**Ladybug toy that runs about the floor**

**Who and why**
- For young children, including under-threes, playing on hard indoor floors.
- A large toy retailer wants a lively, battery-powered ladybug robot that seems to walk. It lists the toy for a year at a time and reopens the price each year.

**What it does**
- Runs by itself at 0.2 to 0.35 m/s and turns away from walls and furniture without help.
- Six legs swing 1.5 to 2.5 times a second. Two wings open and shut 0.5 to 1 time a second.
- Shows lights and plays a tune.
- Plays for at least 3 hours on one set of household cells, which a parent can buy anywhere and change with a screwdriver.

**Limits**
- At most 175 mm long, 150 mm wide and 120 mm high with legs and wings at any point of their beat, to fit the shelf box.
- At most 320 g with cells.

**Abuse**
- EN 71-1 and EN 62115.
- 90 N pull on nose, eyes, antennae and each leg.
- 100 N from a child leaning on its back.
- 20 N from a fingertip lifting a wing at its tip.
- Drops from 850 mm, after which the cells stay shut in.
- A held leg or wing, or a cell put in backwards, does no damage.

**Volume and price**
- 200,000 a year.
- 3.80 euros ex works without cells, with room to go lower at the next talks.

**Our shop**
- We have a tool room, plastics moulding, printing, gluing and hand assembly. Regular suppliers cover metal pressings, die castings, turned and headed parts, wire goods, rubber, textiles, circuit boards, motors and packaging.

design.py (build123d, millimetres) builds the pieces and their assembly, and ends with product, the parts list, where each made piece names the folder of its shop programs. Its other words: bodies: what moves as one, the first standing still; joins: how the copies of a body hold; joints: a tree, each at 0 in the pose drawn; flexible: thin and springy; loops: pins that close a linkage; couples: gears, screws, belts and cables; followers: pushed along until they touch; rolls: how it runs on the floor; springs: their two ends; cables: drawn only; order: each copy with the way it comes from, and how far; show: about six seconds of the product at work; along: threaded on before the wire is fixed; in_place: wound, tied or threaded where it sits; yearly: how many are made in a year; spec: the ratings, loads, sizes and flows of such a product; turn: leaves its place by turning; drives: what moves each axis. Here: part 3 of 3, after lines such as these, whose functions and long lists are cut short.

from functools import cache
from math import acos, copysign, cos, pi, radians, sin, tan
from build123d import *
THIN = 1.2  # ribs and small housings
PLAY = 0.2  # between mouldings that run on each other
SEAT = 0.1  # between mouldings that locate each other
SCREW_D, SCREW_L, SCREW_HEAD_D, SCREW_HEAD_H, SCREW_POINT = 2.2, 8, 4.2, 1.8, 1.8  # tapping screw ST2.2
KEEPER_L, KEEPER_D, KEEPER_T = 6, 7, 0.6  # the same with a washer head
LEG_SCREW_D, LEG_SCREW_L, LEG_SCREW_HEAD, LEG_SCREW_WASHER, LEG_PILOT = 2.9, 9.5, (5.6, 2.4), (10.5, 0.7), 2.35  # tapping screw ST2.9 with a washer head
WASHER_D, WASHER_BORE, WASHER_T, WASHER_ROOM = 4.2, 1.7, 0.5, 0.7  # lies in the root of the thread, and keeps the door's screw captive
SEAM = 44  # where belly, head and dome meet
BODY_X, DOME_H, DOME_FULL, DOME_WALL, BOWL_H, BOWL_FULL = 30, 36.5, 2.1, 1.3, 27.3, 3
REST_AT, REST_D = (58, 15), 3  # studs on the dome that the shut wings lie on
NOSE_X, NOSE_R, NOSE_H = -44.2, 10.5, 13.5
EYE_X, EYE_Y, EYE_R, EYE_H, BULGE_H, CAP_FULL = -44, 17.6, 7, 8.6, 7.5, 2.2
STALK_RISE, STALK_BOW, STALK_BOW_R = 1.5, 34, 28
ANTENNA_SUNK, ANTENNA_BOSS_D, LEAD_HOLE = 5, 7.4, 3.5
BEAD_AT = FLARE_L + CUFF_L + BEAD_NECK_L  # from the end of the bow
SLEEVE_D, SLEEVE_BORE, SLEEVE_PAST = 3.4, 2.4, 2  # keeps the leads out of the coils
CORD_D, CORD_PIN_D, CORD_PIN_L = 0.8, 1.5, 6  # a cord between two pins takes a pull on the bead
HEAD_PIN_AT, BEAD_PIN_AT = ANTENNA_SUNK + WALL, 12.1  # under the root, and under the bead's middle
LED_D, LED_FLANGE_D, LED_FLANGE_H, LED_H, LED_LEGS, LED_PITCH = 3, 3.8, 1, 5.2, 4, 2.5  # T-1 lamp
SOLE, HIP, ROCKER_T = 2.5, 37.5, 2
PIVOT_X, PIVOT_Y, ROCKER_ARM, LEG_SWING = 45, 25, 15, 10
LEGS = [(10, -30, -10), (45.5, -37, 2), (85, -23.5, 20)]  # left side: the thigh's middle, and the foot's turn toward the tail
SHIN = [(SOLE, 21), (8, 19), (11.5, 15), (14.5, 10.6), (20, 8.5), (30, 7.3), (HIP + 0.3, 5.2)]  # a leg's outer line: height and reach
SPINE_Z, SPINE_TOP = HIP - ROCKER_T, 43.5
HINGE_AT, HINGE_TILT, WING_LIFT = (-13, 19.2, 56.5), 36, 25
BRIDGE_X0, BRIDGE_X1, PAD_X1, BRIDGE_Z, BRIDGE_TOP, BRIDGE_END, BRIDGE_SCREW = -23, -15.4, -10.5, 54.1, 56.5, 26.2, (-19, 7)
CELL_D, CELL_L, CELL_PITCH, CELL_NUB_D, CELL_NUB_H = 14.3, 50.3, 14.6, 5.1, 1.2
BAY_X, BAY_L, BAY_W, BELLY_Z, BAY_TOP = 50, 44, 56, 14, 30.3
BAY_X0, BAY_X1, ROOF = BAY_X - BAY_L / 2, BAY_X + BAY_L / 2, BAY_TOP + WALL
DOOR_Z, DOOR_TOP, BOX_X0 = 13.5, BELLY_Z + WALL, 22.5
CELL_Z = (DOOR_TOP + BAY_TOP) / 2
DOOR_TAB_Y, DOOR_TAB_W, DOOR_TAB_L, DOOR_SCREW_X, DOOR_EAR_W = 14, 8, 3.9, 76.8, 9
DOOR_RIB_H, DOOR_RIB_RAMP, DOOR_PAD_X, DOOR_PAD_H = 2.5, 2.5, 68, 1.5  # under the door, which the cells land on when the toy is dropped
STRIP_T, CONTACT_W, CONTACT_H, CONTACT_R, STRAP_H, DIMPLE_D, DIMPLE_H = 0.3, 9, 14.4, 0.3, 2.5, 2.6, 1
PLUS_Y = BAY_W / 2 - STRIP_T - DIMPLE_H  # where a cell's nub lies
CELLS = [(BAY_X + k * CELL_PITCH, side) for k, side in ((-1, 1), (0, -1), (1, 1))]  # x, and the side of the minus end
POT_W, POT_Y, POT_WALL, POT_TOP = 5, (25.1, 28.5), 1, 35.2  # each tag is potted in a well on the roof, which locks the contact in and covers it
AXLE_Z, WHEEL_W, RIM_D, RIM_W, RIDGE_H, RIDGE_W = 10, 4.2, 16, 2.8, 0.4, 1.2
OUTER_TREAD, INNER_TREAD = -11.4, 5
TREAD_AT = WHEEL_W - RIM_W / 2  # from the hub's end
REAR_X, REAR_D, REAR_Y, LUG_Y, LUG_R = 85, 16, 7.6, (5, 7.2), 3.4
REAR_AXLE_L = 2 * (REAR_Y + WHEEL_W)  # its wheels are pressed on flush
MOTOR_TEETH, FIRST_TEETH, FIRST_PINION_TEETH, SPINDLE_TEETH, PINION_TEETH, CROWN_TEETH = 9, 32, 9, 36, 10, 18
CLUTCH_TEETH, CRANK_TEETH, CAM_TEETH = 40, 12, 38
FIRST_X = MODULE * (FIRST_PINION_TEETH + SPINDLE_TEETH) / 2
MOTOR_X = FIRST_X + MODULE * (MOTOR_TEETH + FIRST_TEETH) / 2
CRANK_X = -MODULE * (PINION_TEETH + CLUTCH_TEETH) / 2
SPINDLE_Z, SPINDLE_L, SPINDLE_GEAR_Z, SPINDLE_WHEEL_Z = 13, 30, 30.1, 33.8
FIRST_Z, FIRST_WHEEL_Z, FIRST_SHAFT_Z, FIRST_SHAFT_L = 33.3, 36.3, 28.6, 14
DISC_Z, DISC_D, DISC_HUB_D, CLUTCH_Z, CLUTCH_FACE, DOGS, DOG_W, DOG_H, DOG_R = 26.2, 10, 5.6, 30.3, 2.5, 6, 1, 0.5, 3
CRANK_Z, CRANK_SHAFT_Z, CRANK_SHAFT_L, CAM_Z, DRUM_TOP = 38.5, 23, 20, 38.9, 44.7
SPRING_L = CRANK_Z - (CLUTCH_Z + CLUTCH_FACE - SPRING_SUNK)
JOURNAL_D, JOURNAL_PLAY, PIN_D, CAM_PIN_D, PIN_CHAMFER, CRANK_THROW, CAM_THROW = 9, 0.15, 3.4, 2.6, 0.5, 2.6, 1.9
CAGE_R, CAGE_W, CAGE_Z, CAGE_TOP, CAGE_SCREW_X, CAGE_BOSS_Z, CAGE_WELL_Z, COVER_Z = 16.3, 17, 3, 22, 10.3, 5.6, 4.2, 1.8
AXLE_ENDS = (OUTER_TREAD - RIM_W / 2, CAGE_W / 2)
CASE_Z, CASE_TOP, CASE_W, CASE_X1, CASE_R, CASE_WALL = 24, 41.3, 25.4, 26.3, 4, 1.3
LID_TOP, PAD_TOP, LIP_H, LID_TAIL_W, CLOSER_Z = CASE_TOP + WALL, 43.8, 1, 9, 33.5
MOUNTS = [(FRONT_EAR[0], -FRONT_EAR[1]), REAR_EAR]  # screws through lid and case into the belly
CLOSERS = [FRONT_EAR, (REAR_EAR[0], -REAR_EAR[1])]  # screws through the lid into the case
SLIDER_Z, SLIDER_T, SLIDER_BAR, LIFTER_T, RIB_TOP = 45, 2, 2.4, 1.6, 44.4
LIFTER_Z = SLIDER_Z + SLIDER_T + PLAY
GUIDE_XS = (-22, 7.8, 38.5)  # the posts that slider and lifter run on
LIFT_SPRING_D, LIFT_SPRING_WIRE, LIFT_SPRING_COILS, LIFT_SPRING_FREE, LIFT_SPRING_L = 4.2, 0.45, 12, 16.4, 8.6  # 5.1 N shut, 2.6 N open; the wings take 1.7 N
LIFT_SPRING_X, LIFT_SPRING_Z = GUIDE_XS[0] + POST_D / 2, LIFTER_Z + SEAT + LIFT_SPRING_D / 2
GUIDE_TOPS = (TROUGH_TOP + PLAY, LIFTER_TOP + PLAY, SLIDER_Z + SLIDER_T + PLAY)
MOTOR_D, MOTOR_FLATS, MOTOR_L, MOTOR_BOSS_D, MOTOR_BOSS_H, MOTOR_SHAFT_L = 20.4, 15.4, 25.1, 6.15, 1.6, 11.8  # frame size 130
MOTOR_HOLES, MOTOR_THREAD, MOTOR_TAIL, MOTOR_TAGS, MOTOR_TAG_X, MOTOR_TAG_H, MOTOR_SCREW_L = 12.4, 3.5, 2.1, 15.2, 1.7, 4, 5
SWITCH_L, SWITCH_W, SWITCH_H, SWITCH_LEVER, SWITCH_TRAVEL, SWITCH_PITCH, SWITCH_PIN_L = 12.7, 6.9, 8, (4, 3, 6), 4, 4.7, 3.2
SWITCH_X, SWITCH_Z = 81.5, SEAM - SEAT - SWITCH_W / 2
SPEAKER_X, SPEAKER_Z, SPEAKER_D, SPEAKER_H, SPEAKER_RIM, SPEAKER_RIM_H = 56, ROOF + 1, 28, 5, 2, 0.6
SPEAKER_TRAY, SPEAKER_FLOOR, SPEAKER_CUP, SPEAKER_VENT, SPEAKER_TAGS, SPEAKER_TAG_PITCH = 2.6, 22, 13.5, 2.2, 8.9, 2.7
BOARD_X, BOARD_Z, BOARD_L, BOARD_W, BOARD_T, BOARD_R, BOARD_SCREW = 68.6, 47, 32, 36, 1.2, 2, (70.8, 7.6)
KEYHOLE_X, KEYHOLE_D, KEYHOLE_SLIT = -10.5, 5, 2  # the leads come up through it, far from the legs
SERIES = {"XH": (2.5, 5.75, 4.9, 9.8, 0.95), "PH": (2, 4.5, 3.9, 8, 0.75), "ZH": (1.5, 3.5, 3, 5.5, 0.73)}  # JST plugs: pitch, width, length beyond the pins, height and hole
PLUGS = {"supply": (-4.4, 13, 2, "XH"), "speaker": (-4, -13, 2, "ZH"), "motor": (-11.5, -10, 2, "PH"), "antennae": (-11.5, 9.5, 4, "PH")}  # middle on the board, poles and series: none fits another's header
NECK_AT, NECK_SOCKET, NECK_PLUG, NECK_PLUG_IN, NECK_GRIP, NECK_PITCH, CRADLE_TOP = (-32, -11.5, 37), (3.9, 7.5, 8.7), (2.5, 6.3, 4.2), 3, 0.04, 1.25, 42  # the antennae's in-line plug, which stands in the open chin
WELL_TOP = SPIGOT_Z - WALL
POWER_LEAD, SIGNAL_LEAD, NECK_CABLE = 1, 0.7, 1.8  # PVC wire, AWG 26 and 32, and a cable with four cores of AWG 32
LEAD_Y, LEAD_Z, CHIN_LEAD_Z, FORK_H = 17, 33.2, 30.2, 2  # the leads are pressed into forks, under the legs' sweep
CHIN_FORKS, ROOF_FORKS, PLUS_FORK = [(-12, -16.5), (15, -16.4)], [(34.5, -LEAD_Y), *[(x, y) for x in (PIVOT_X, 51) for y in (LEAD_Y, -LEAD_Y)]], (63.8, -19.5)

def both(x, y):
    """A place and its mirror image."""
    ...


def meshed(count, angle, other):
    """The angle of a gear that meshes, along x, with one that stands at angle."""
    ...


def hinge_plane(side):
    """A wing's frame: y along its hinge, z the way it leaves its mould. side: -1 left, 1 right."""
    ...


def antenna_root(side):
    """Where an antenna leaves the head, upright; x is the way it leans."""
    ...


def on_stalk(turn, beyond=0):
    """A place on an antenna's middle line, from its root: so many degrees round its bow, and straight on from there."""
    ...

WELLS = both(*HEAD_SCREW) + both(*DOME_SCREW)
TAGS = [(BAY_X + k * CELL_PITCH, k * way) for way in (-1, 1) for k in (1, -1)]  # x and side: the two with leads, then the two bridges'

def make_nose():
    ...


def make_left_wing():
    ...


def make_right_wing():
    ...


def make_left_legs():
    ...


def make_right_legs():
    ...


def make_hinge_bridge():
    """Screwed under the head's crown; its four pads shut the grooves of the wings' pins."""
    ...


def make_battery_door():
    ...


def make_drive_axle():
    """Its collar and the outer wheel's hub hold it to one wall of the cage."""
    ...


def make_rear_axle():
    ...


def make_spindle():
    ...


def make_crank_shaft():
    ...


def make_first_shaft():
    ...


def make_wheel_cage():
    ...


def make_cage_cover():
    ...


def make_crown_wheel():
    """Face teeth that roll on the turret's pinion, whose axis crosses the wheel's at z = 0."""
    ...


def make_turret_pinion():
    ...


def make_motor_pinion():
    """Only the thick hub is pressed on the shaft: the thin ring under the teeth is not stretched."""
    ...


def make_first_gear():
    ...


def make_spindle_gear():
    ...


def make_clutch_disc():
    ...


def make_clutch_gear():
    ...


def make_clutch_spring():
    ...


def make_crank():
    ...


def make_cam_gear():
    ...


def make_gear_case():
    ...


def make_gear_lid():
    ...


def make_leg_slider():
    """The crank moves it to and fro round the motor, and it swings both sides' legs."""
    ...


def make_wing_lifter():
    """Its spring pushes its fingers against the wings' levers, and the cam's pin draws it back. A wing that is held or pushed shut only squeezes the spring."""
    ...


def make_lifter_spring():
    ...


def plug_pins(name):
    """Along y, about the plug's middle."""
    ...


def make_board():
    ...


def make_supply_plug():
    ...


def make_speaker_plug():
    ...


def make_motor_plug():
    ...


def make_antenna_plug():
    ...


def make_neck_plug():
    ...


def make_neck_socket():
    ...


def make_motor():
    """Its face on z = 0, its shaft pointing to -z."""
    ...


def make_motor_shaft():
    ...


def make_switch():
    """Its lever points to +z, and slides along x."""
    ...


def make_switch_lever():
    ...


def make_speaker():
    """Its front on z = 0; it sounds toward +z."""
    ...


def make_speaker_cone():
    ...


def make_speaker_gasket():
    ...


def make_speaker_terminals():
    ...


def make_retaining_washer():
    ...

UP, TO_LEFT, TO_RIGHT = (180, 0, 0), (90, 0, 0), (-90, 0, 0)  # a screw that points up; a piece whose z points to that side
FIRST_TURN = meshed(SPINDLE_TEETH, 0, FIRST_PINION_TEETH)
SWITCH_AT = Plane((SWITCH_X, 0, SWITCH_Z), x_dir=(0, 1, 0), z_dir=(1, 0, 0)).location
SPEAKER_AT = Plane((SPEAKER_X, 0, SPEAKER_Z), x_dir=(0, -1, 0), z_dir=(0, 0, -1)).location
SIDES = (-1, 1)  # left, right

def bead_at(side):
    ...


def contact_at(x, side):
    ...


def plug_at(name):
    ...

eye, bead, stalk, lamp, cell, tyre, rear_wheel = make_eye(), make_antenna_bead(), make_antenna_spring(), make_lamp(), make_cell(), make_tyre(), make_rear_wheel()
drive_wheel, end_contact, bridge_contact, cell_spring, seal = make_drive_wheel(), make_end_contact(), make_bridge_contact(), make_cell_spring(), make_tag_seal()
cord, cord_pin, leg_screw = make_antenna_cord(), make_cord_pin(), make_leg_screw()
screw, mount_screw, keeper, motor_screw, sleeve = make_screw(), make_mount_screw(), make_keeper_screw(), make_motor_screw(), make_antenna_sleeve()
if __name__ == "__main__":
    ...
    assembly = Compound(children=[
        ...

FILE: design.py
        Location((NOSE_X, 0, SEAM)) * make_nose(),  # Nose-1
        *[Location((EYE_X, side * EYE_Y, SEAM)) * eye for side in SIDES],  # Eye
        *[antenna_root(side) * stalk for side in SIDES],  # Antenna spring
        *[antenna_root(side) * sleeve for side in SIDES],  # Antenna sleeve
        *[antenna_root(side) * cord for side in SIDES],  # Antenna cord
        *[place * Location((0, -CORD_PIN_L / 2, -under), TO_RIGHT) * cord_pin for side in SIDES for place, under in ((bead_at(side), BEAD_PIN_AT), (antenna_root(side), HEAD_PIN_AT))],  # Cord pin
        *[bead_at(side) * bead for side in SIDES],  # Antenna bead
        *[bead_at(side) * lamp for side in SIDES],  # Antenna lamp
        hinge_plane(-1).location * make_left_wing(),  # Left wing-1
        hinge_plane(1).location * make_right_wing(),  # Right wing-1
        Location() * make_hinge_bridge(),  # Hinge bridge-1
        Location() * make_left_legs(),  # Left legs-1
        Location() * make_right_legs(),  # Right legs-1
        Location() * make_wheel_cage(),  # Wheel cage-1
        Location() * make_cage_cover(),  # Cage cover-1
        Location((0, AXLE_ENDS[0], AXLE_Z), TO_RIGHT) * make_drive_axle(),  # Drive axle-1
        Location((0, 0, AXLE_Z), TO_RIGHT) * make_crown_wheel(),  # Crown wheel-1
        Location((0, OUTER_TREAD + TREAD_AT, AXLE_Z), TO_LEFT) * drive_wheel,  # Drive wheel-1
        Location((0, INNER_TREAD - TREAD_AT, AXLE_Z), TO_RIGHT) * drive_wheel,  # Drive wheel-2
        *[Location((0, y, AXLE_Z), TO_RIGHT) * tyre for y in (OUTER_TREAD, INNER_TREAD)],  # Tyre
        Location((REAR_X, -REAR_AXLE_L / 2, REAR_D / 2), TO_RIGHT) * make_rear_axle(),  # Rear axle-1
        *[Location((REAR_X, side * REAR_Y, REAR_D / 2), (-90 * side, 0, 0)) * rear_wheel for side in SIDES],  # Rear wheel
        Location() * make_gear_case(),  # Gear case-1
        Location() * make_gear_lid(),  # Gear lid-1
        Location((0, 0, SPINDLE_Z)) * make_spindle(),  # Spindle-1
        Location((0, 0, SPINDLE_Z)) * make_turret_pinion(),  # Turret pinion-1
        Location((0, 0, SPINDLE_GEAR_Z)) * make_spindle_gear(),  # Spindle gear-1
        Location((FIRST_X, 0, FIRST_SHAFT_Z)) * make_first_shaft(),  # First shaft-1
        Location((FIRST_X, 0, FIRST_Z), FIRST_TURN) * make_first_gear(),  # First gear-1
        Location((MOTOR_X, 0, PAD_TOP - MOTOR_SHAFT_L), meshed(FIRST_TEETH, FIRST_TURN, MOTOR_TEETH)) * make_motor_pinion(),  # Motor pinion-1
        Location((MOTOR_X, 0, PAD_TOP)) * make_motor(),  # Motor-1
        Location((MOTOR_X, 0, PAD_TOP - MOTOR_SHAFT_L)) * make_motor_shaft(),  # Motor shaft-1
        Location((CRANK_X, 0, CRANK_SHAFT_Z)) * make_crank_shaft(),  # Crank shaft-1
        Location((CRANK_X, 0, DISC_Z)) * make_clutch_disc(),  # Clutch disc-1
        Location((CRANK_X, 0, CLUTCH_Z)) * make_clutch_gear(),  # Clutch gear-1
        Location((CRANK_X, 0, CRANK_Z - SPRING_L)) * make_clutch_spring(),  # Clutch spring-1
        Location((CRANK_X, 0, CRANK_Z)) * make_crank(),  # Crank-1
        Location((0, 0, CAM_Z)) * make_cam_gear(),  # Cam gear-1
        Location() * make_leg_slider(),  # Leg slider-1
        Location() * make_wing_lifter(),  # Wing lifter-1
        Location((LIFT_SPRING_X, 0, LIFT_SPRING_Z), (0, 90, 0)) * make_lifter_spring(),  # Lifter spring-1
        Location() * make_battery_door(),  # Battery door-1
        *[contact_at(x, side) * end_contact for x, side in TAGS[:2]],  # End contact
        *[contact_at(x, side) * bridge_contact for x, side in TAGS[2:]],  # Bridge contact
        *[contact_at(x, side) * seal for x, side in TAGS],  # Tag seal
        *[Location((x, side * (BAY_W / 2 - STRIP_T), CELL_Z), (90 * side, 0, 0)) * cell_spring for x, side in CELLS],  # Cell spring
        *[Location((x, side * (CELL_L - PLUS_Y), CELL_Z), (90 * side, 0, 0)) * cell for x, side in CELLS],  # Cell
        SWITCH_AT * make_switch(),  # Switch-1
        SWITCH_AT * make_switch_lever(),  # Switch lever-1
        SPEAKER_AT * make_speaker(),  # Speaker-1
        SPEAKER_AT * make_speaker_cone(),  # Speaker cone-1
        SPEAKER_AT * make_speaker_gasket(),  # Speaker gasket-1
        SPEAKER_AT * make_speaker_terminals(),  # Speaker terminals-1
        Location((BOARD_X, 0, BOARD_Z)) * make_board(),  # Board-1
        plug_at("supply") * make_supply_plug(),  # Supply plug-1
        plug_at("speaker") * make_speaker_plug(),  # Speaker plug-1
        plug_at("motor") * make_motor_plug(),  # Motor plug-1
        plug_at("antennae") * make_antenna_plug(),  # Antenna plug-1
        Location(NECK_AT) * make_neck_socket(),  # Neck socket-1
        Location(NECK_AT) * Pos(0, 0, NECK_SOCKET[2] - NECK_PLUG_IN) * make_neck_plug(),  # Neck plug-1
        *[Location((x, y, WELL_TOP), UP) * screw for x, y in WELLS],  # Body screw
        *[Location((x, y, LID_TOP)) * screw for x, y in CLOSERS],  # Gearbox screw
        *[Location((x, y, LID_TOP)) * mount_screw for x, y in MOUNTS],  # Mount screw
        *[Location((side * CAGE_SCREW_X, 0, CAGE_WELL_Z), UP) * screw for side in SIDES],  # Cage screw
        *[Location((x, y, BRIDGE_Z), UP) * screw for x, y in both(*BRIDGE_SCREW)],  # Bridge screw
        *[Location((x, y, BOARD_Z + BOARD_T)) * screw for x, y in both(*BOARD_SCREW)],  # Board screw
        Location((DOOR_SCREW_X, 0, DOOR_Z - DOOR_PAD_H), UP) * mount_screw,  # Door screw-1
        Location((DOOR_SCREW_X, 0, DOOR_TOP - WASHER_ROOM)) * make_retaining_washer(),  # Retaining washer-1
        *[Location((PIVOT_X, side * PIVOT_Y, SPINE_TOP + PLAY)) * leg_screw for side in SIDES],  # Leg screw
        *[Location((x, 0, top)) * keeper for x, top in zip(GUIDE_XS, GUIDE_TOPS)],  # Guide screw
        *[Location((x, y, CASE_TOP), UP) * motor_screw for x, y in both(MOTOR_X, MOTOR_HOLES / 2)],  # Motor screw
    ])

YELLOW, BLUE, WHITE, POM = "#fbbf0c plastic", "#14a9d6 plastic", "#f2f0e8 plastic", "acetal (POM)"
MOTOR = "brushed DC motor, frame 130, knurled shaft, 4.5 V, 7000 rpm at 1 mNm and 0.35 A, stall 4 mNm and 1.1 A"
SWITCH, SPEAKER = "slide switch SPDT, 12.7 x 6.9, 4 mm travel, lever 6, 2 A", "small loudspeaker 28 x 5, 32 ohm, 0.5 W"
SPINDLE_RATIO = SPINDLE_TEETH / FIRST_PINION_TEETH * FIRST_TEETH / MOTOR_TEETH
MOTOR_RPM, MOTOR_RATED, MOTOR_STALL, GEAR_SHARE = 7000, 0.001, 0.004, 0.72  # N m; what the two spur stages pass on
FLAP = 360 * CAM_TEETH / CRANK_TEETH * CLUTCH_TEETH / PINION_TEETH  # degrees of the spindle in one beat of the wings


def made(material, finish, *names):
    return {name: {"folder": name.lower().replace(" ", "_"), "material": material, "finish": finish} for name in names}


def copies(name, count=2):
    return [f"{name}-{k + 1}" for k in range(count)]


def hinge(name, at, axis=(0, 0, 1), on="frame", **more):
    return {"name": name, "type": "hinge", "on": on, "moves": name, "at": list(at), "axis": list(axis), **more}


def put(names, way=None, travel=30):
    step = {"put": [names] if isinstance(names, str) else names}
    return {**step, "from": list(way), "travel": travel} if way else step


def lead(d, colour, *points, arrives=(0, 0, -1)):
    """A wire through these points of the frame; it ends in a plug, from above, unless it arrives another way."""
    points = [Vector(p) for p in points]
    legs = [(b - a).normalized() for a, b in zip(points, points[1:])]
    ways = [legs[0], *[(a + b).normalized() for a, b in zip(legs, legs[1:])], Vector(arrives).normalized()]
    return {"d": d, "finish": f"{colour} plastic", "through": [["frame", [round(v, 2) for v in p], [round(v, 2) for v in way]] for p, way in zip(points, ways)]}


def pole(name, number=None):
    """Where a wire goes into a plug; a cable fans out over its middle."""
    x, y, _, series = PLUGS[name]
    return BOARD_X + x + 0.5, y + (0 if number is None else plug_pins(name)[number][1]), BOARD_Z + BOARD_T + SERIES[series][3]


def forked(forks, z):
    """A lead's way straight through these forks."""
    return [(x + step, y, z) for x, y in forks for step in (-THIN, THIN)]


def keyhole(x, y, top):
    """A lead's way up through the board, so far off the keyhole's middle."""
    return [(BOARD_X + KEYHOLE_X + x, y, z) for z in (BOARD_Z - 1, BOARD_Z + BOARD_T + 1, top)]


def antenna_lead(side, leg, number):
    """From a lamp's leg past the cord's pins and down through the sleeve, then in a loop in the chin, long enough to plug it in with the head held 50 above."""
    pin, close = (1.13, 0.78), (0.52, 0.54)
    way = [(STALK_BOW, BEAD_AT - LED_LEGS, (LED_PITCH / 2, 0)), (STALK_BOW, BEAD_AT - BEAD_PIN_AT + 2, pin), (STALK_BOW, BEAD_AT - BEAD_PIN_AT, pin), (STALK_BOW, SLEEVE_PAST - 0.8, close),
           *[(STALK_BOW * k / 4, 0, close) for k in (4, 3, 2, 1, 0)], (0, SLEEVE_PAST + 0.8 - STALK_RISE - ANTENNA_SUNK, close), *[(0, -STALK_RISE - HEAD_PIN_AT - k, pin) for k in (0, 2)]]
    down = [(antenna_root(side) * on_stalk(turn, beyond) * Pos(leg * u, leg * v, 0)).position for turn, beyond, (u, v) in way]
    x, y, z = Vector(NECK_AT) + (0, (number - 1.5) * NECK_PITCH, NECK_SOCKET[2] - NECK_PLUG_IN + NECK_PLUG[2])
    loop = [(-31.8, -17.4, 48.5), (-36.5, -17.8, 42), (-40, -11, 38), (-39.5, -1, 36.5), (-35.5, 4, 34.5), (-30.5, 2.5, 32), (-31, -2, 30.5), (-35.5, -4.6, 31.8)] if side < 0 else [(-30, 15, 47), (-31, 13.5, 39), (-32, 7, 34.5), (-36, -2, 33.5)]
    over = [(x - 2.6 - 2.6 * cos(radians(turn)), y, z + 2.6 * sin(radians(turn))) for turn in range(0, 181, 45)]
    return lead(SIGNAL_LEAD, "red" if leg > 0 else "black", *down, *[Vector(point) + (leg * 0.3, 0, leg * 0.3) for point in loop], (x - 5.8, y + 3, 35.5), (x - 5.2, y, 41), *over)


ABOVE, BELOW, LEFT, RIGHT = (0, 0, 1), (0, 0, -1), (0, -1, 0), (0, 1, 0)
CONTACTS, SPRUNG = copies("End contact") + copies("Bridge contact"), ("End contact-2", "Bridge contact-2", "Bridge contact-1")
TAG_Y, PIN_X, MOTOR_TAG_Z = BAY_W / 2 - STRIP_T, SWITCH_X - SWITCH_PIN_L, PAD_TOP + MOTOR_L + MOTOR_TAG_H - 1
SPEAKER_TAG = Vector(SPEAKER_X + SPEAKER_TAGS, 0, SPEAKER_Z + SPEAKER_TRAY + 1.3)

product = {
    "name": "Ladybug walking toy robot",
    "yearly": 200000,
    "pieces": {
        **made("ABS", YELLOW, "Belly", "Head", "Guard ring", "Left legs", "Right legs", "Battery door", "Hinge bridge", "Cage cover", "Drive wheel", "Rear wheel"),
        **made("PC", BLUE, "Left wing", "Right wing"),  # ABS would yield at the tabs under 20 N
        **made("ABS", "#d0182c plastic", "Nose"),
        **made("ABS", "black plastic", "Eye"),
        **made("PC", "clear blue", "Light dome", "Antenna bead"),
        **made("PA6", WHITE, "Gear case", "Gear lid"),
        **made(POM, YELLOW, "Wheel cage"),
        **made(POM, WHITE, "Motor pinion", "First gear", "Spindle gear", "Turret pinion", "Crown wheel", "Clutch disc", "Clutch gear", "Crank", "Cam gear", "Leg slider", "Wing lifter"),
        **made("TPE", "black rubber", "Tyre"),
        **made("cold-heading steel C10C", "nickel steel", "Drive axle", "Rear axle", "Spindle", "Crank shaft"),
        **made("stainless steel 304", "stainless steel", "Antenna spring"),
        **made("spring steel", "steel", "Clutch spring", "Lifter spring"),
        **made("spring steel", "nickel steel", "Cell spring"),
        **made("steel DC01", "nickel steel", "End contact", "Bridge contact"),
        **made("FR4", "green plastic", "Board"),
        "Motor": {"bought": MOTOR, "finish": "zinc steel", "material": "steel", "grams": 23,
                  "threads": [{"male": False, "d": 2, "pitch": 0.4, "from": [x, y, 0], "to": [x, y, MOTOR_THREAD]} for x, y in both(0, MOTOR_HOLES / 2)]},
        "Motor shaft": {"bought": MOTOR, "finish": "steel", "material": "steel", "grams": 0.9},
        "Switch": {"bought": SWITCH, "finish": "zinc steel", "material": "steel", "grams": 1.5},
        "Switch lever": {"bought": SWITCH, "finish": "black plastic", "material": POM, "grams": 0.3},
        "Speaker": {"bought": SPEAKER, "finish": "zinc steel", "material": "steel", "grams": 5.2},
        "Speaker cone": {"bought": SPEAKER, "finish": "black plastic", "material": "PET", "grams": 0.16, "flexible": True},
        "Speaker gasket": {"bought": SPEAKER, "finish": "black plastic", "material": "card", "grams": 0.08},
        "Speaker terminals": {"bought": SPEAKER, "finish": "tin", "material": "FR4", "grams": 0.03},
        "Supply plug": {"bought": "JST XH header B2B-XH-A with housing XHP-2, 2 poles, 3 A", "finish": WHITE, "material": "PA6", "grams": 0.35},
        "Speaker plug": {"bought": "JST ZH header B2B-ZR with housing ZHR-2, 2 poles, 1 A", "finish": WHITE, "material": "PA6", "grams": 0.1},
        "Motor plug": {"bought": "JST PH header B2B-PH-K with housing PHR-2, 2 poles, 2 A", "finish": WHITE, "material": "PA6", "grams": 0.2},
        "Antenna plug": {"bought": "JST PH header B4B-PH-K with housing PHR-4, 4 poles, 2 A", "finish": WHITE, "material": "PA6", "grams": 0.35},

        "Neck socket": {"bought": "wire-to-wire socket, pitch 1.25, keyed, 4 poles, 1 A", "finish": WHITE, "material": "PA6", "grams": 0.2},
        "Neck plug": {"bought": "crimp plug, pitch 1.25, keyed, 4 poles, 1 A", "finish": WHITE, "material": "PA6", "grams": 0.08},
        "First shaft": {"bought": "ISO2338 2x14"},
        "Cord pin": {"bought": "ISO2338 1.5x6"},
        "Antenna cord": {"bought": "braided aramid cord 0.8 with a spliced eye at each end, breaks at 500 N", "finish": "#c9b458 plastic", "material": "aramid", "grams": 0.02},
        "Tag seal": {"bought": "epoxy potting compound, thixotropic, 0.06 ml", "finish": "black plastic", "material": "epoxy", "grams": 0.07},
        "Antenna lamp": {"bought": "LED 3", "finish": "clear"},
        "Antenna sleeve": {"bought": "silicone sleeving 2.4 x 3.4, cut to 23", "finish": "grey rubber", "material": "silicone", "grams": 0.15},
        "Cell": {"bought": "CELL AA", "grams": 23},  # alkaline, IEC LR6
        **{f"{name} screw": {"bought": "TAPPING 2.2x8"} for name in ("Body", "Gearbox", "Cage", "Bridge", "Board")},
        "Guide screw": {"bought": "washer-head tapping screw ST2.2 x 6, washer 7", "finish": "zinc steel", "material": "steel", "grams": 0.4,
                        "threads": [{"male": True, "d": SCREW_D, "pitch": -0.8, "from": [0, 0, 0], "to": [0, 0, -KEEPER_L]}]},
        "Leg screw": {"bought": "washer-head tapping screw ST2.9 x 9.5, washer 10.5", "finish": "zinc steel", "material": "steel", "grams": 1,
                      "threads": [{"male": True, "d": LEG_SCREW_D, "pitch": -1.1, "from": [0, 0, 0], "to": [0, 0, -LEG_SCREW_L]}]},
        **{f"{name} screw": {"bought": "TAPPING 2.2x9.5"} for name in ("Mount", "Door")},
        "Motor screw": {"bought": "ISO7045 M2x5"},  # with a locking patch
        "Retaining washer": {"bought": "nylon retaining washer for a screw ST2.2, 1.7 x 4.2 x 0.5", "finish": WHITE, "material": "PA6", "grams": 0.01},
    },
    "bodies": {
        "frame": ["Belly-1"],
        "turret": ["Wheel cage-1", "Cage cover-1", *copies("Cage screw")],
        "drive axle": ["Drive axle-1", "Crown wheel-1", *copies("Drive wheel"), *copies("Tyre")],
        "rear axle": ["Rear axle-1", *copies("Rear wheel")],
        "spindle": ["Spindle-1", "Turret pinion-1", "Spindle gear-1"],
        "first gear": ["First gear-1"],
        "rotor": ["Motor shaft-1", "Motor pinion-1"],
        "crank": ["Crank shaft-1", "Clutch disc-1", "Clutch gear-1", "Clutch spring-1", "Crank-1"],
        "cam": ["Cam gear-1"],
        "slider": ["Leg slider-1"],
        "lifter": ["Wing lifter-1"],
        "left legs": ["Left legs-1"],
        "right legs": ["Right legs-1"],
        "left wing": ["Left wing-1"],
        "right wing": ["Right wing-1"],
        "switch": ["Switch lever-1"],
    },
    "joins": [
        *[[a, b, "press"] for a, b in (("Drive axle-1", "Crown wheel-1"), ("Drive axle-1", "Drive wheel-1"), ("Drive axle-1", "Drive wheel-2"), *zip(copies("Drive wheel"), copies("Tyre")),
                                       ("Rear axle-1", "Rear wheel-1"), ("Rear axle-1", "Rear wheel-2"), ("Spindle-1", "Turret pinion-1"), ("Spindle-1", "Spindle gear-1"),
                                       ("Motor shaft-1", "Motor pinion-1"), ("Crank shaft-1", "Clutch disc-1"), ("Crank shaft-1", "Crank-1"), ("First shaft-1", "Gear case-1"))],
        *[[seal, other, "glue"] for seal, contact in zip(copies("Tag seal", 4), CONTACTS) for other in (contact, "Belly-1")],
        *[[spring, contact, "solder"] for spring, contact in zip(copies("Cell spring", 3), SPRUNG)],
        *[[name, "Belly-1", "glue"] for name in ("Guard ring-1", "Nose-1", *copies("Eye"))],  # solvent cement; nose and eyes on stem and rim
        *[[name, "Belly-1", "glue"] for name in ("Speaker gasket-1", "Neck socket-1")],  # these and the antennae with epoxy
        *[[name, "Head-1", "glue"] for name in (*copies("Antenna spring"), "Cord pin-2", "Cord pin-4")],
        *[[f"Antenna cord-{k // 2 + 1}", pin, "tie"] for k, pin in enumerate(copies("Cord pin", 4))],
        ["Neck plug-1", "Neck socket-1", "press"],
        *[[a, b, "glue"] for name in ("Antenna spring", "Antenna lamp") for a, b in zip(copies(name), copies("Antenna bead"))],
        *[[f"{name} plug-1", "Board-1", "solder"] for name in ("Supply", "Speaker", "Motor", "Antenna")],
    ],
    "joints": [
        # Spindle, turret and drive axle make the bump-and-go differential. While the way is clear, the two tyres on one axle roll straight and keep the turret still;
        # when they are blocked and slip, the turret swings round. It runs in the gear case's socket, but its angle is counted from the spindle
        hinge("spindle", (0, 0, SPINDLE_GEAR_Z)),
        hinge("turret", (0, 0, CAGE_TOP), on="spindle"),
        hinge("drive axle", (0, 0, AXLE_Z), LEFT, "turret"),
        hinge("rear axle", (REAR_X, 0, REAR_D / 2), LEFT),
        hinge("first gear", (FIRST_X, 0, FIRST_Z)),
        hinge("rotor", (MOTOR_X, 0, PAD_TOP)),
        hinge("crank", (CRANK_X, 0, CLUTCH_Z)),
        hinge("cam", (0, 0, CAM_Z)),
        {"name": "slider", "type": "slide", "on": "frame", "moves": "slider", "at": [GUIDE_XS[0], 0, SLIDER_Z], "axis": [1, 0, 0], "range": [-CRANK_THROW, CRANK_THROW]},
        {"name": "lifter", "type": "slide", "on": "frame", "moves": "lifter", "at": [GUIDE_XS[0], 0, LIFTER_Z], "axis": [1, 0, 0], "range": [0, 2 * CAM_THROW]},  # without its overrun
        *[hinge(name, (PIVOT_X, side * PIVOT_Y, HIP), range=[-LEG_SWING, LEG_SWING]) for name, side in zip(("left legs", "right legs"), SIDES)],
        # The wings' range is what the cam gives. A hand can lift one to 32 degrees, where its tab meets the head
        *[hinge(name, hinge_plane(side).origin, -hinge_plane(side).y_dir, range=[0, WING_LIFT]) for name, side in zip(("left wing", "right wing"), SIDES)],
        {"name": "switch", "type": "slide", "on": "frame", "moves": "switch", "at": [SWITCH_X + SWITCH_H, 0, SWITCH_Z], "axis": [0, 1, 0], "range": [0, SWITCH_TRAVEL]},
    ],
    "couples": [
        {"follows": "drive axle", "drive": "turret", "ratio": PINION_TEETH / CROWN_TEETH, "between": ["Crown wheel-1", "Turret pinion-1"]},
        {"follows": "first gear", "drive": "spindle", "ratio": -SPINDLE_TEETH / FIRST_PINION_TEETH, "between": ["First gear-1", "Spindle gear-1"]},
        {"follows": "rotor", "drive": "first gear", "ratio": -FIRST_TEETH / MOTOR_TEETH, "between": ["Motor pinion-1", "First gear-1"]},
        {"follows": "crank", "drive": "spindle", "ratio": -PINION_TEETH / CLUTCH_TEETH, "between": ["Clutch gear-1", "Spindle gear-1"]},
        {"follows": "cam", "drive": "crank", "ratio": -CRANK_TEETH / CAM_TEETH, "between": ["Cam gear-1", "Crank-1"]},
    ],
    "loops": [
        {"between": ["slider", "crank"], "type": "slot", "at": [CRANK_X, CRANK_THROW, SLIDER_Z + SLIDER_T / 2], "axis": ABOVE, "along": RIGHT},
        *[{"between": ["slider", name], "type": "slot", "at": [PIVOT_X, side * (PIVOT_Y - ROCKER_ARM), SLIDER_Z + SLIDER_T / 2], "axis": ABOVE, "along": RIGHT}
          for name, side in zip(("left legs", "right legs"), SIDES)],
    ],
    "followers": [{"joint": "lifter", "between": ["Wing lifter-1", "Cam gear-1"], "toward": 1},
                  *[{"joint": f"{side.lower()} wing", "between": [f"{side} wing-1", "Wing lifter-1"], "toward": -1} for side in ("Left", "Right")]],
    "springs": [{"copy": "Lifter spring-1", "from": ["frame", [LIFT_SPRING_X, 0, LIFT_SPRING_Z]], "to": ["lifter", [LIFT_SPRING_X + LIFT_SPRING_L, 0, LIFT_SPRING_Z]]}],
    "drives": [{"joint": "spindle", "by": ["Motor-1", "Motor shaft-1"], "rated": round(MOTOR_RATED * SPINDLE_RATIO * GEAR_SHARE, 3), "peak": round(MOTOR_STALL * SPINDLE_RATIO * GEAR_SHARE, 3),
                "speed": round(MOTOR_RPM * 6 / SPINDLE_RATIO)}],
    "rolls": {"along": [-1, 0, 0], "wheels": [["drive axle", *copies("Tyre")], ["rear axle", *copies("Rear wheel")]], "driven_by": "drive axle"},
    # One rail: 4.5 V from three AA cells, 0.3 to 0.45 A running and 1 A at stall, through the slide switch, which is the stop, and on the board through Q2, which blocks a reversed supply, and resettable fuse F1 of 0.75 A.
    # Motor, 0.2 to 0.35 A: from the rail through resettable fuse F2, which holds 0.35 A and trips at 0.7, under the 0.8 A that the cells give it at stall; by the motor plug. It has no brake and no encoder, and the toy has no sensor.
    # Speaker, 0.1 A at peak: from transistor Q1, by the speaker plug. Antenna lamps, 10 mA each: from the rail through a resistor each, by the antenna plug, the four-core cable and the neck plug.
    # U1 plays the tune and flashes the three dome lamps on the board; its program is left out
    "cables": [
        lead(POWER_LEAD, "red", *[(BAY_X + CELL_PITCH, y, LEAD_Z) for y in (-TAG_Y, -POT_Y[0] + 1)], *[(PLUS_FORK[0], PLUS_FORK[1] + step, LEAD_Z) for step in (-THIN, THIN)], (63.4, -15.8, 33.5), (63.1, -13, 34.8), (63.6, -8.5, 37.9), (67, -3.2, 40.2), (74, -0.5, SWITCH_Z), (PIN_X, 0, SWITCH_Z), arrives=(1, 0, 0)),
        lead(POWER_LEAD, "red", (PIN_X, SWITCH_PITCH, SWITCH_Z), (74.5, 3.8, 41), (69, 2.8, 41.7), (62, 1.5, 42.2), *keyhole(1.1, 1.1, 56), (61.5, 4.8, 62), (64.1, 9.9, 61.9), pole("supply", 0)),
        lead(POWER_LEAD, "black", *[(BAY_X - CELL_PITCH, y, LEAD_Z) for y in (TAG_Y, POT_Y[0], POT_Y[0] - 2)], (37.8, 18.6, LEAD_Z), *forked([at for at in ROOF_FORKS if at[1] > 0], LEAD_Z), (55.6, 16.3, 34.2), (57.4, 13.4, 36), (57.6, 8.5, 38.8), (57.6, 3.2, 42),
             *keyhole(-0.5, 1.4, 58), (60.5, 7, 64.5), (64.3, 12.6, 63), pole("supply", 1)),
        *[lead(POWER_LEAD, colour, (MOTOR_X + side * MOTOR_TAG_X + 0.7, side * MOTOR_TAGS / 2, MOTOR_TAG_Z), (MOTOR_X + 5, side * MOTOR_TAGS / 2, MOTOR_TAG_Z), (38, side * 5 - 4, 70), (52.6, side - 9.3, 64), pole("motor", number))
          for number, (side, colour) in enumerate(zip(SIDES, ("red", "black")))],
        *[lead(SIGNAL_LEAD, "white", SPEAKER_TAG + (0, side * SPEAKER_TAG_PITCH / 2, 0), SPEAKER_TAG + (-1.2, side * SPEAKER_TAG_PITCH / 2, 2.8), (60.6, side * 0.6 - 0.7, 42.5),
               *keyhole(1.3 + side * 0.2, side * 0.5 - 0.7, 53), (62 + side / 2, -6, 58.5), (64.5, side * 0.75 - 11.5, 57.5), pole("speaker", number)) for number, side in enumerate(SIDES)],
        lead(NECK_CABLE, "grey", NECK_AT, (-31.8, -11.6, 35.3), (-31.2, -11.9, 33.8), (-29.1, -12.9, 31.5), (-26.3, -14.5, 30.6), (-23.2, -16.7, 30.6), (-19, -18, 30.4), *forked(CHIN_FORKS[:1], CHIN_LEAD_Z), (-3, -15, CHIN_LEAD_Z),
             *forked(CHIN_FORKS[1:], CHIN_LEAD_Z), (21.5, -16.4, 31.3), (27, -16.6, 33), *forked([at for at in ROOF_FORKS if at[1] < 0], LEAD_Z), (55.2, -16.5, 34.1), (57.6, -14.3, 35.6), (58.3, -10.8, 37.2), (57.9, -6.5, 39.3), (57.4, -2.6, 42.2),
             *keyhole(-0.8, -1.1, 56), (56.4, 0.4, 60.6), (56.2, 4.2, 62.2), (57, 7.9, 60.5), pole("antennae")),
        *[antenna_lead(side, leg, number) for number, (side, leg) in enumerate(((-1, -1), (-1, 1), (1, 1), (1, -1)))],
    ],
    "order": [
        {"group": "wheel set", "steps": [put("Drive axle-1"), put("Crown wheel-1", RIGHT, 20), put("Drive wheel-2", RIGHT, 10), put("Drive wheel-1", LEFT, 10), put("Tyre-1", LEFT, 10), put("Tyre-2", RIGHT, 10)]},
        {"group": "spindle", "steps": [put("Spindle-1"), put("Spindle gear-1", ABOVE, 20)]},
        {"group": "clutch", "steps": [put("Crank shaft-1"), put("Clutch disc-1", BELOW, 10), put("Clutch gear-1", ABOVE, 20)]},
        {"group": "lid", "steps": [put("Gear lid-1"), put(["Motor-1", "Motor shaft-1"], ABOVE, 20), put(copies("Motor screw"), BELOW, 15), put("Motor pinion-1", BELOW, 15)]},
        # The wheels go in last, so that the turret's pinion can be pressed on through the cage.
        {"group": "gearbox", "steps": [put("Gear case-1"), put("First shaft-1", ABOVE, 20), put("@clutch", ABOVE), put("@spindle", ABOVE, 35), put("Wheel cage-1", BELOW),
                                       put("Turret pinion-1", BELOW, 20), put("First gear-1", ABOVE, 15), put("Clutch spring-1", ABOVE, 15), put("Cam gear-1", ABOVE, 15), put("Crank-1", ABOVE, 15),
                                       put("@lid", ABOVE, 20), put(copies("Gearbox screw"), ABOVE, 35), put("@wheel set", BELOW), put("Cage cover-1", BELOW, 15), put(copies("Cage screw"), BELOW, 15)]},
        *[{"group": f"contact {k + 1}", "steps": [put(contact), put(f"Cell spring-{k + 1}", (0, -side, 0), 10)]} for k, (contact, (_, side)) in enumerate(zip(SPRUNG, CELLS))],
        {"group": "board", "steps": [put("Board-1"), put([f"{name} plug-1" for name in ("Supply", "Speaker", "Motor", "Antenna")], ABOVE, 10)]},
        *[{"group": f"antenna {k + 1}", "steps": [put(f"Antenna bead-{k + 1}"), put(f"Antenna lamp-{k + 1}", -Plane(bead_at(side)).z_dir, 25), put(f"Cord pin-{2 * k + 1}", Plane(bead_at(side)).y_dir, 10),
                                                  put(f"Antenna spring-{k + 1}", -Plane(bead_at(side)).z_dir, 10),  # the cord's eye goes in with the pin, and the cord bends through the spring
                                                  *[{"put": [f"Antenna {name}-{k + 1}"], "in_place": "threaded"} for name in ("cord", "sleeve")]]}
          for k, side in enumerate(SIDES)],
        {"group": "head", "steps": [put("Head-1"), put("@antenna 1", ABOVE, 15), put("@antenna 2", ABOVE, 15),
                                    *[put(f"Cord pin-{2 * k + 2}", Plane(antenna_root(side)).y_dir * -side, 8) for k, side in enumerate(SIDES)],
                                    *[{"put": [f"{name} wing-1"], "path": [list(hinge_plane(side).z_dir * -5), [40, 0, 0]]} for name, side in zip(("Left", "Right"), SIDES)],
                                    {"put": ["Hinge bridge-1"], "path": [[0, 0, -5], [-4.4, 0, 0], [0, 0, -25]]},
                                    put(copies("Bridge screw"), BELOW, 20)]},
        {"group": "door", "steps": [put("Battery door-1"), put("Door screw-1", BELOW, 12), put("Retaining washer-1", ABOVE, 10)]},
        put("Belly-1"),
        *[put(name, BELOW) for name in ("End contact-1", "@contact 1", "@contact 2", "@contact 3")],
        {"put": copies("Tag seal", 4), "in_place": "poured"},  # once the two leads are soldered on
        put("Neck socket-1", ABOVE, 15),
        put("Rear axle-1", LEFT),
        put("Rear wheel-1", LEFT, 10),
        put("Rear wheel-2", RIGHT, 10),
        put("Guard ring-1", BELOW, 15),
        put(["Switch-1", "Switch lever-1"], ABOVE, 15),
        put(["Speaker-1", "Speaker cone-1", "Speaker gasket-1", "Speaker terminals-1"], ABOVE, 20),
        put("@gearbox", ABOVE, 50),
        put(copies("Mount screw"), ABOVE, 35),
        put(["Left legs-1", "Right legs-1"], ABOVE, 50),
        put(copies("Leg screw"), ABOVE, 35),
        put("Leg slider-1", ABOVE, 35),
        put("Wing lifter-1", ABOVE, 30),
        # The cam is turned until the lifter stands at the rear; then its spring goes on the tongue, and is pushed down the ramp of the front post with 2.6 N.
        put("Lifter spring-1", ABOVE, 10),
        put(copies("Guide screw", 3), ABOVE, 35),
        put("@board", ABOVE, 20),
        put(copies("Board screw"), ABOVE, 20),
        put("Nose-1", ABOVE, 20),
        put(copies("Eye"), ABOVE, 20),
        put("Light dome-1", ABOVE, 45),
        put("Neck plug-1", ABOVE, 10),  # one arm holds the head above it, on the leads' loops
        put("@head", ABOVE, 50),
        put(copies("Body screw", 4), BELOW, 40),
        *[put(cell, BELOW) for cell in copies("Cell", 3)],
        # The door's captive screw swings in with it and is turned home last
        {"put": ["@door"], "turn": {"at": [BAY_X0 - 2, 0, DOOR_TOP + SEAT], "axis": RIGHT, "angle": 15}, "from": [cos(radians(15)), 0, -sin(radians(15))], "travel": 4.5},
    ],
    "show": [
        {"move": {"switch": SWITCH_TRAVEL}, "seconds": 0.4},
        {"light": True, "seconds": 0.3},
        {"move": {"spindle": -FLAP, "turret": FLAP}, "seconds": 2.2, "steady": True},
        {"move": {"spindle": -FLAP - 720}, "seconds": 1, "steady": True},
        {"move": {"spindle": -2 * FLAP, "turret": 2 * FLAP - 720}, "seconds": 2, "steady": True},
    ],
    "spec": {"grams": 244, "volts": 4.5,
             "loads": [{"on": "Light dome-1", "newtons": 100, "way": BELOW, "at": [REST_AT[0], 0, SEAM + DOME_H - 3]},  # a child leans on its back
                       {"on": "Nose-1", "newtons": 90, "way": ABOVE}, {"on": "Eye-1", "newtons": 90, "way": ABOVE},  # the pull of EN 71-1
                       {"on": "Antenna bead-1", "newtons": 90, "way": list(Plane(bead_at(-1)).z_dir)},
                       *[{"on": "Left legs-1", "newtons": 90, "way": BELOW, "at": [x, y - SHIN[4][1] / 2, SHIN[4][0]]} for x, y, _ in LEGS],
                       {"joint": "left wing", "newtons": 20}]},  # a fingertip lifts a wing against its stop
}
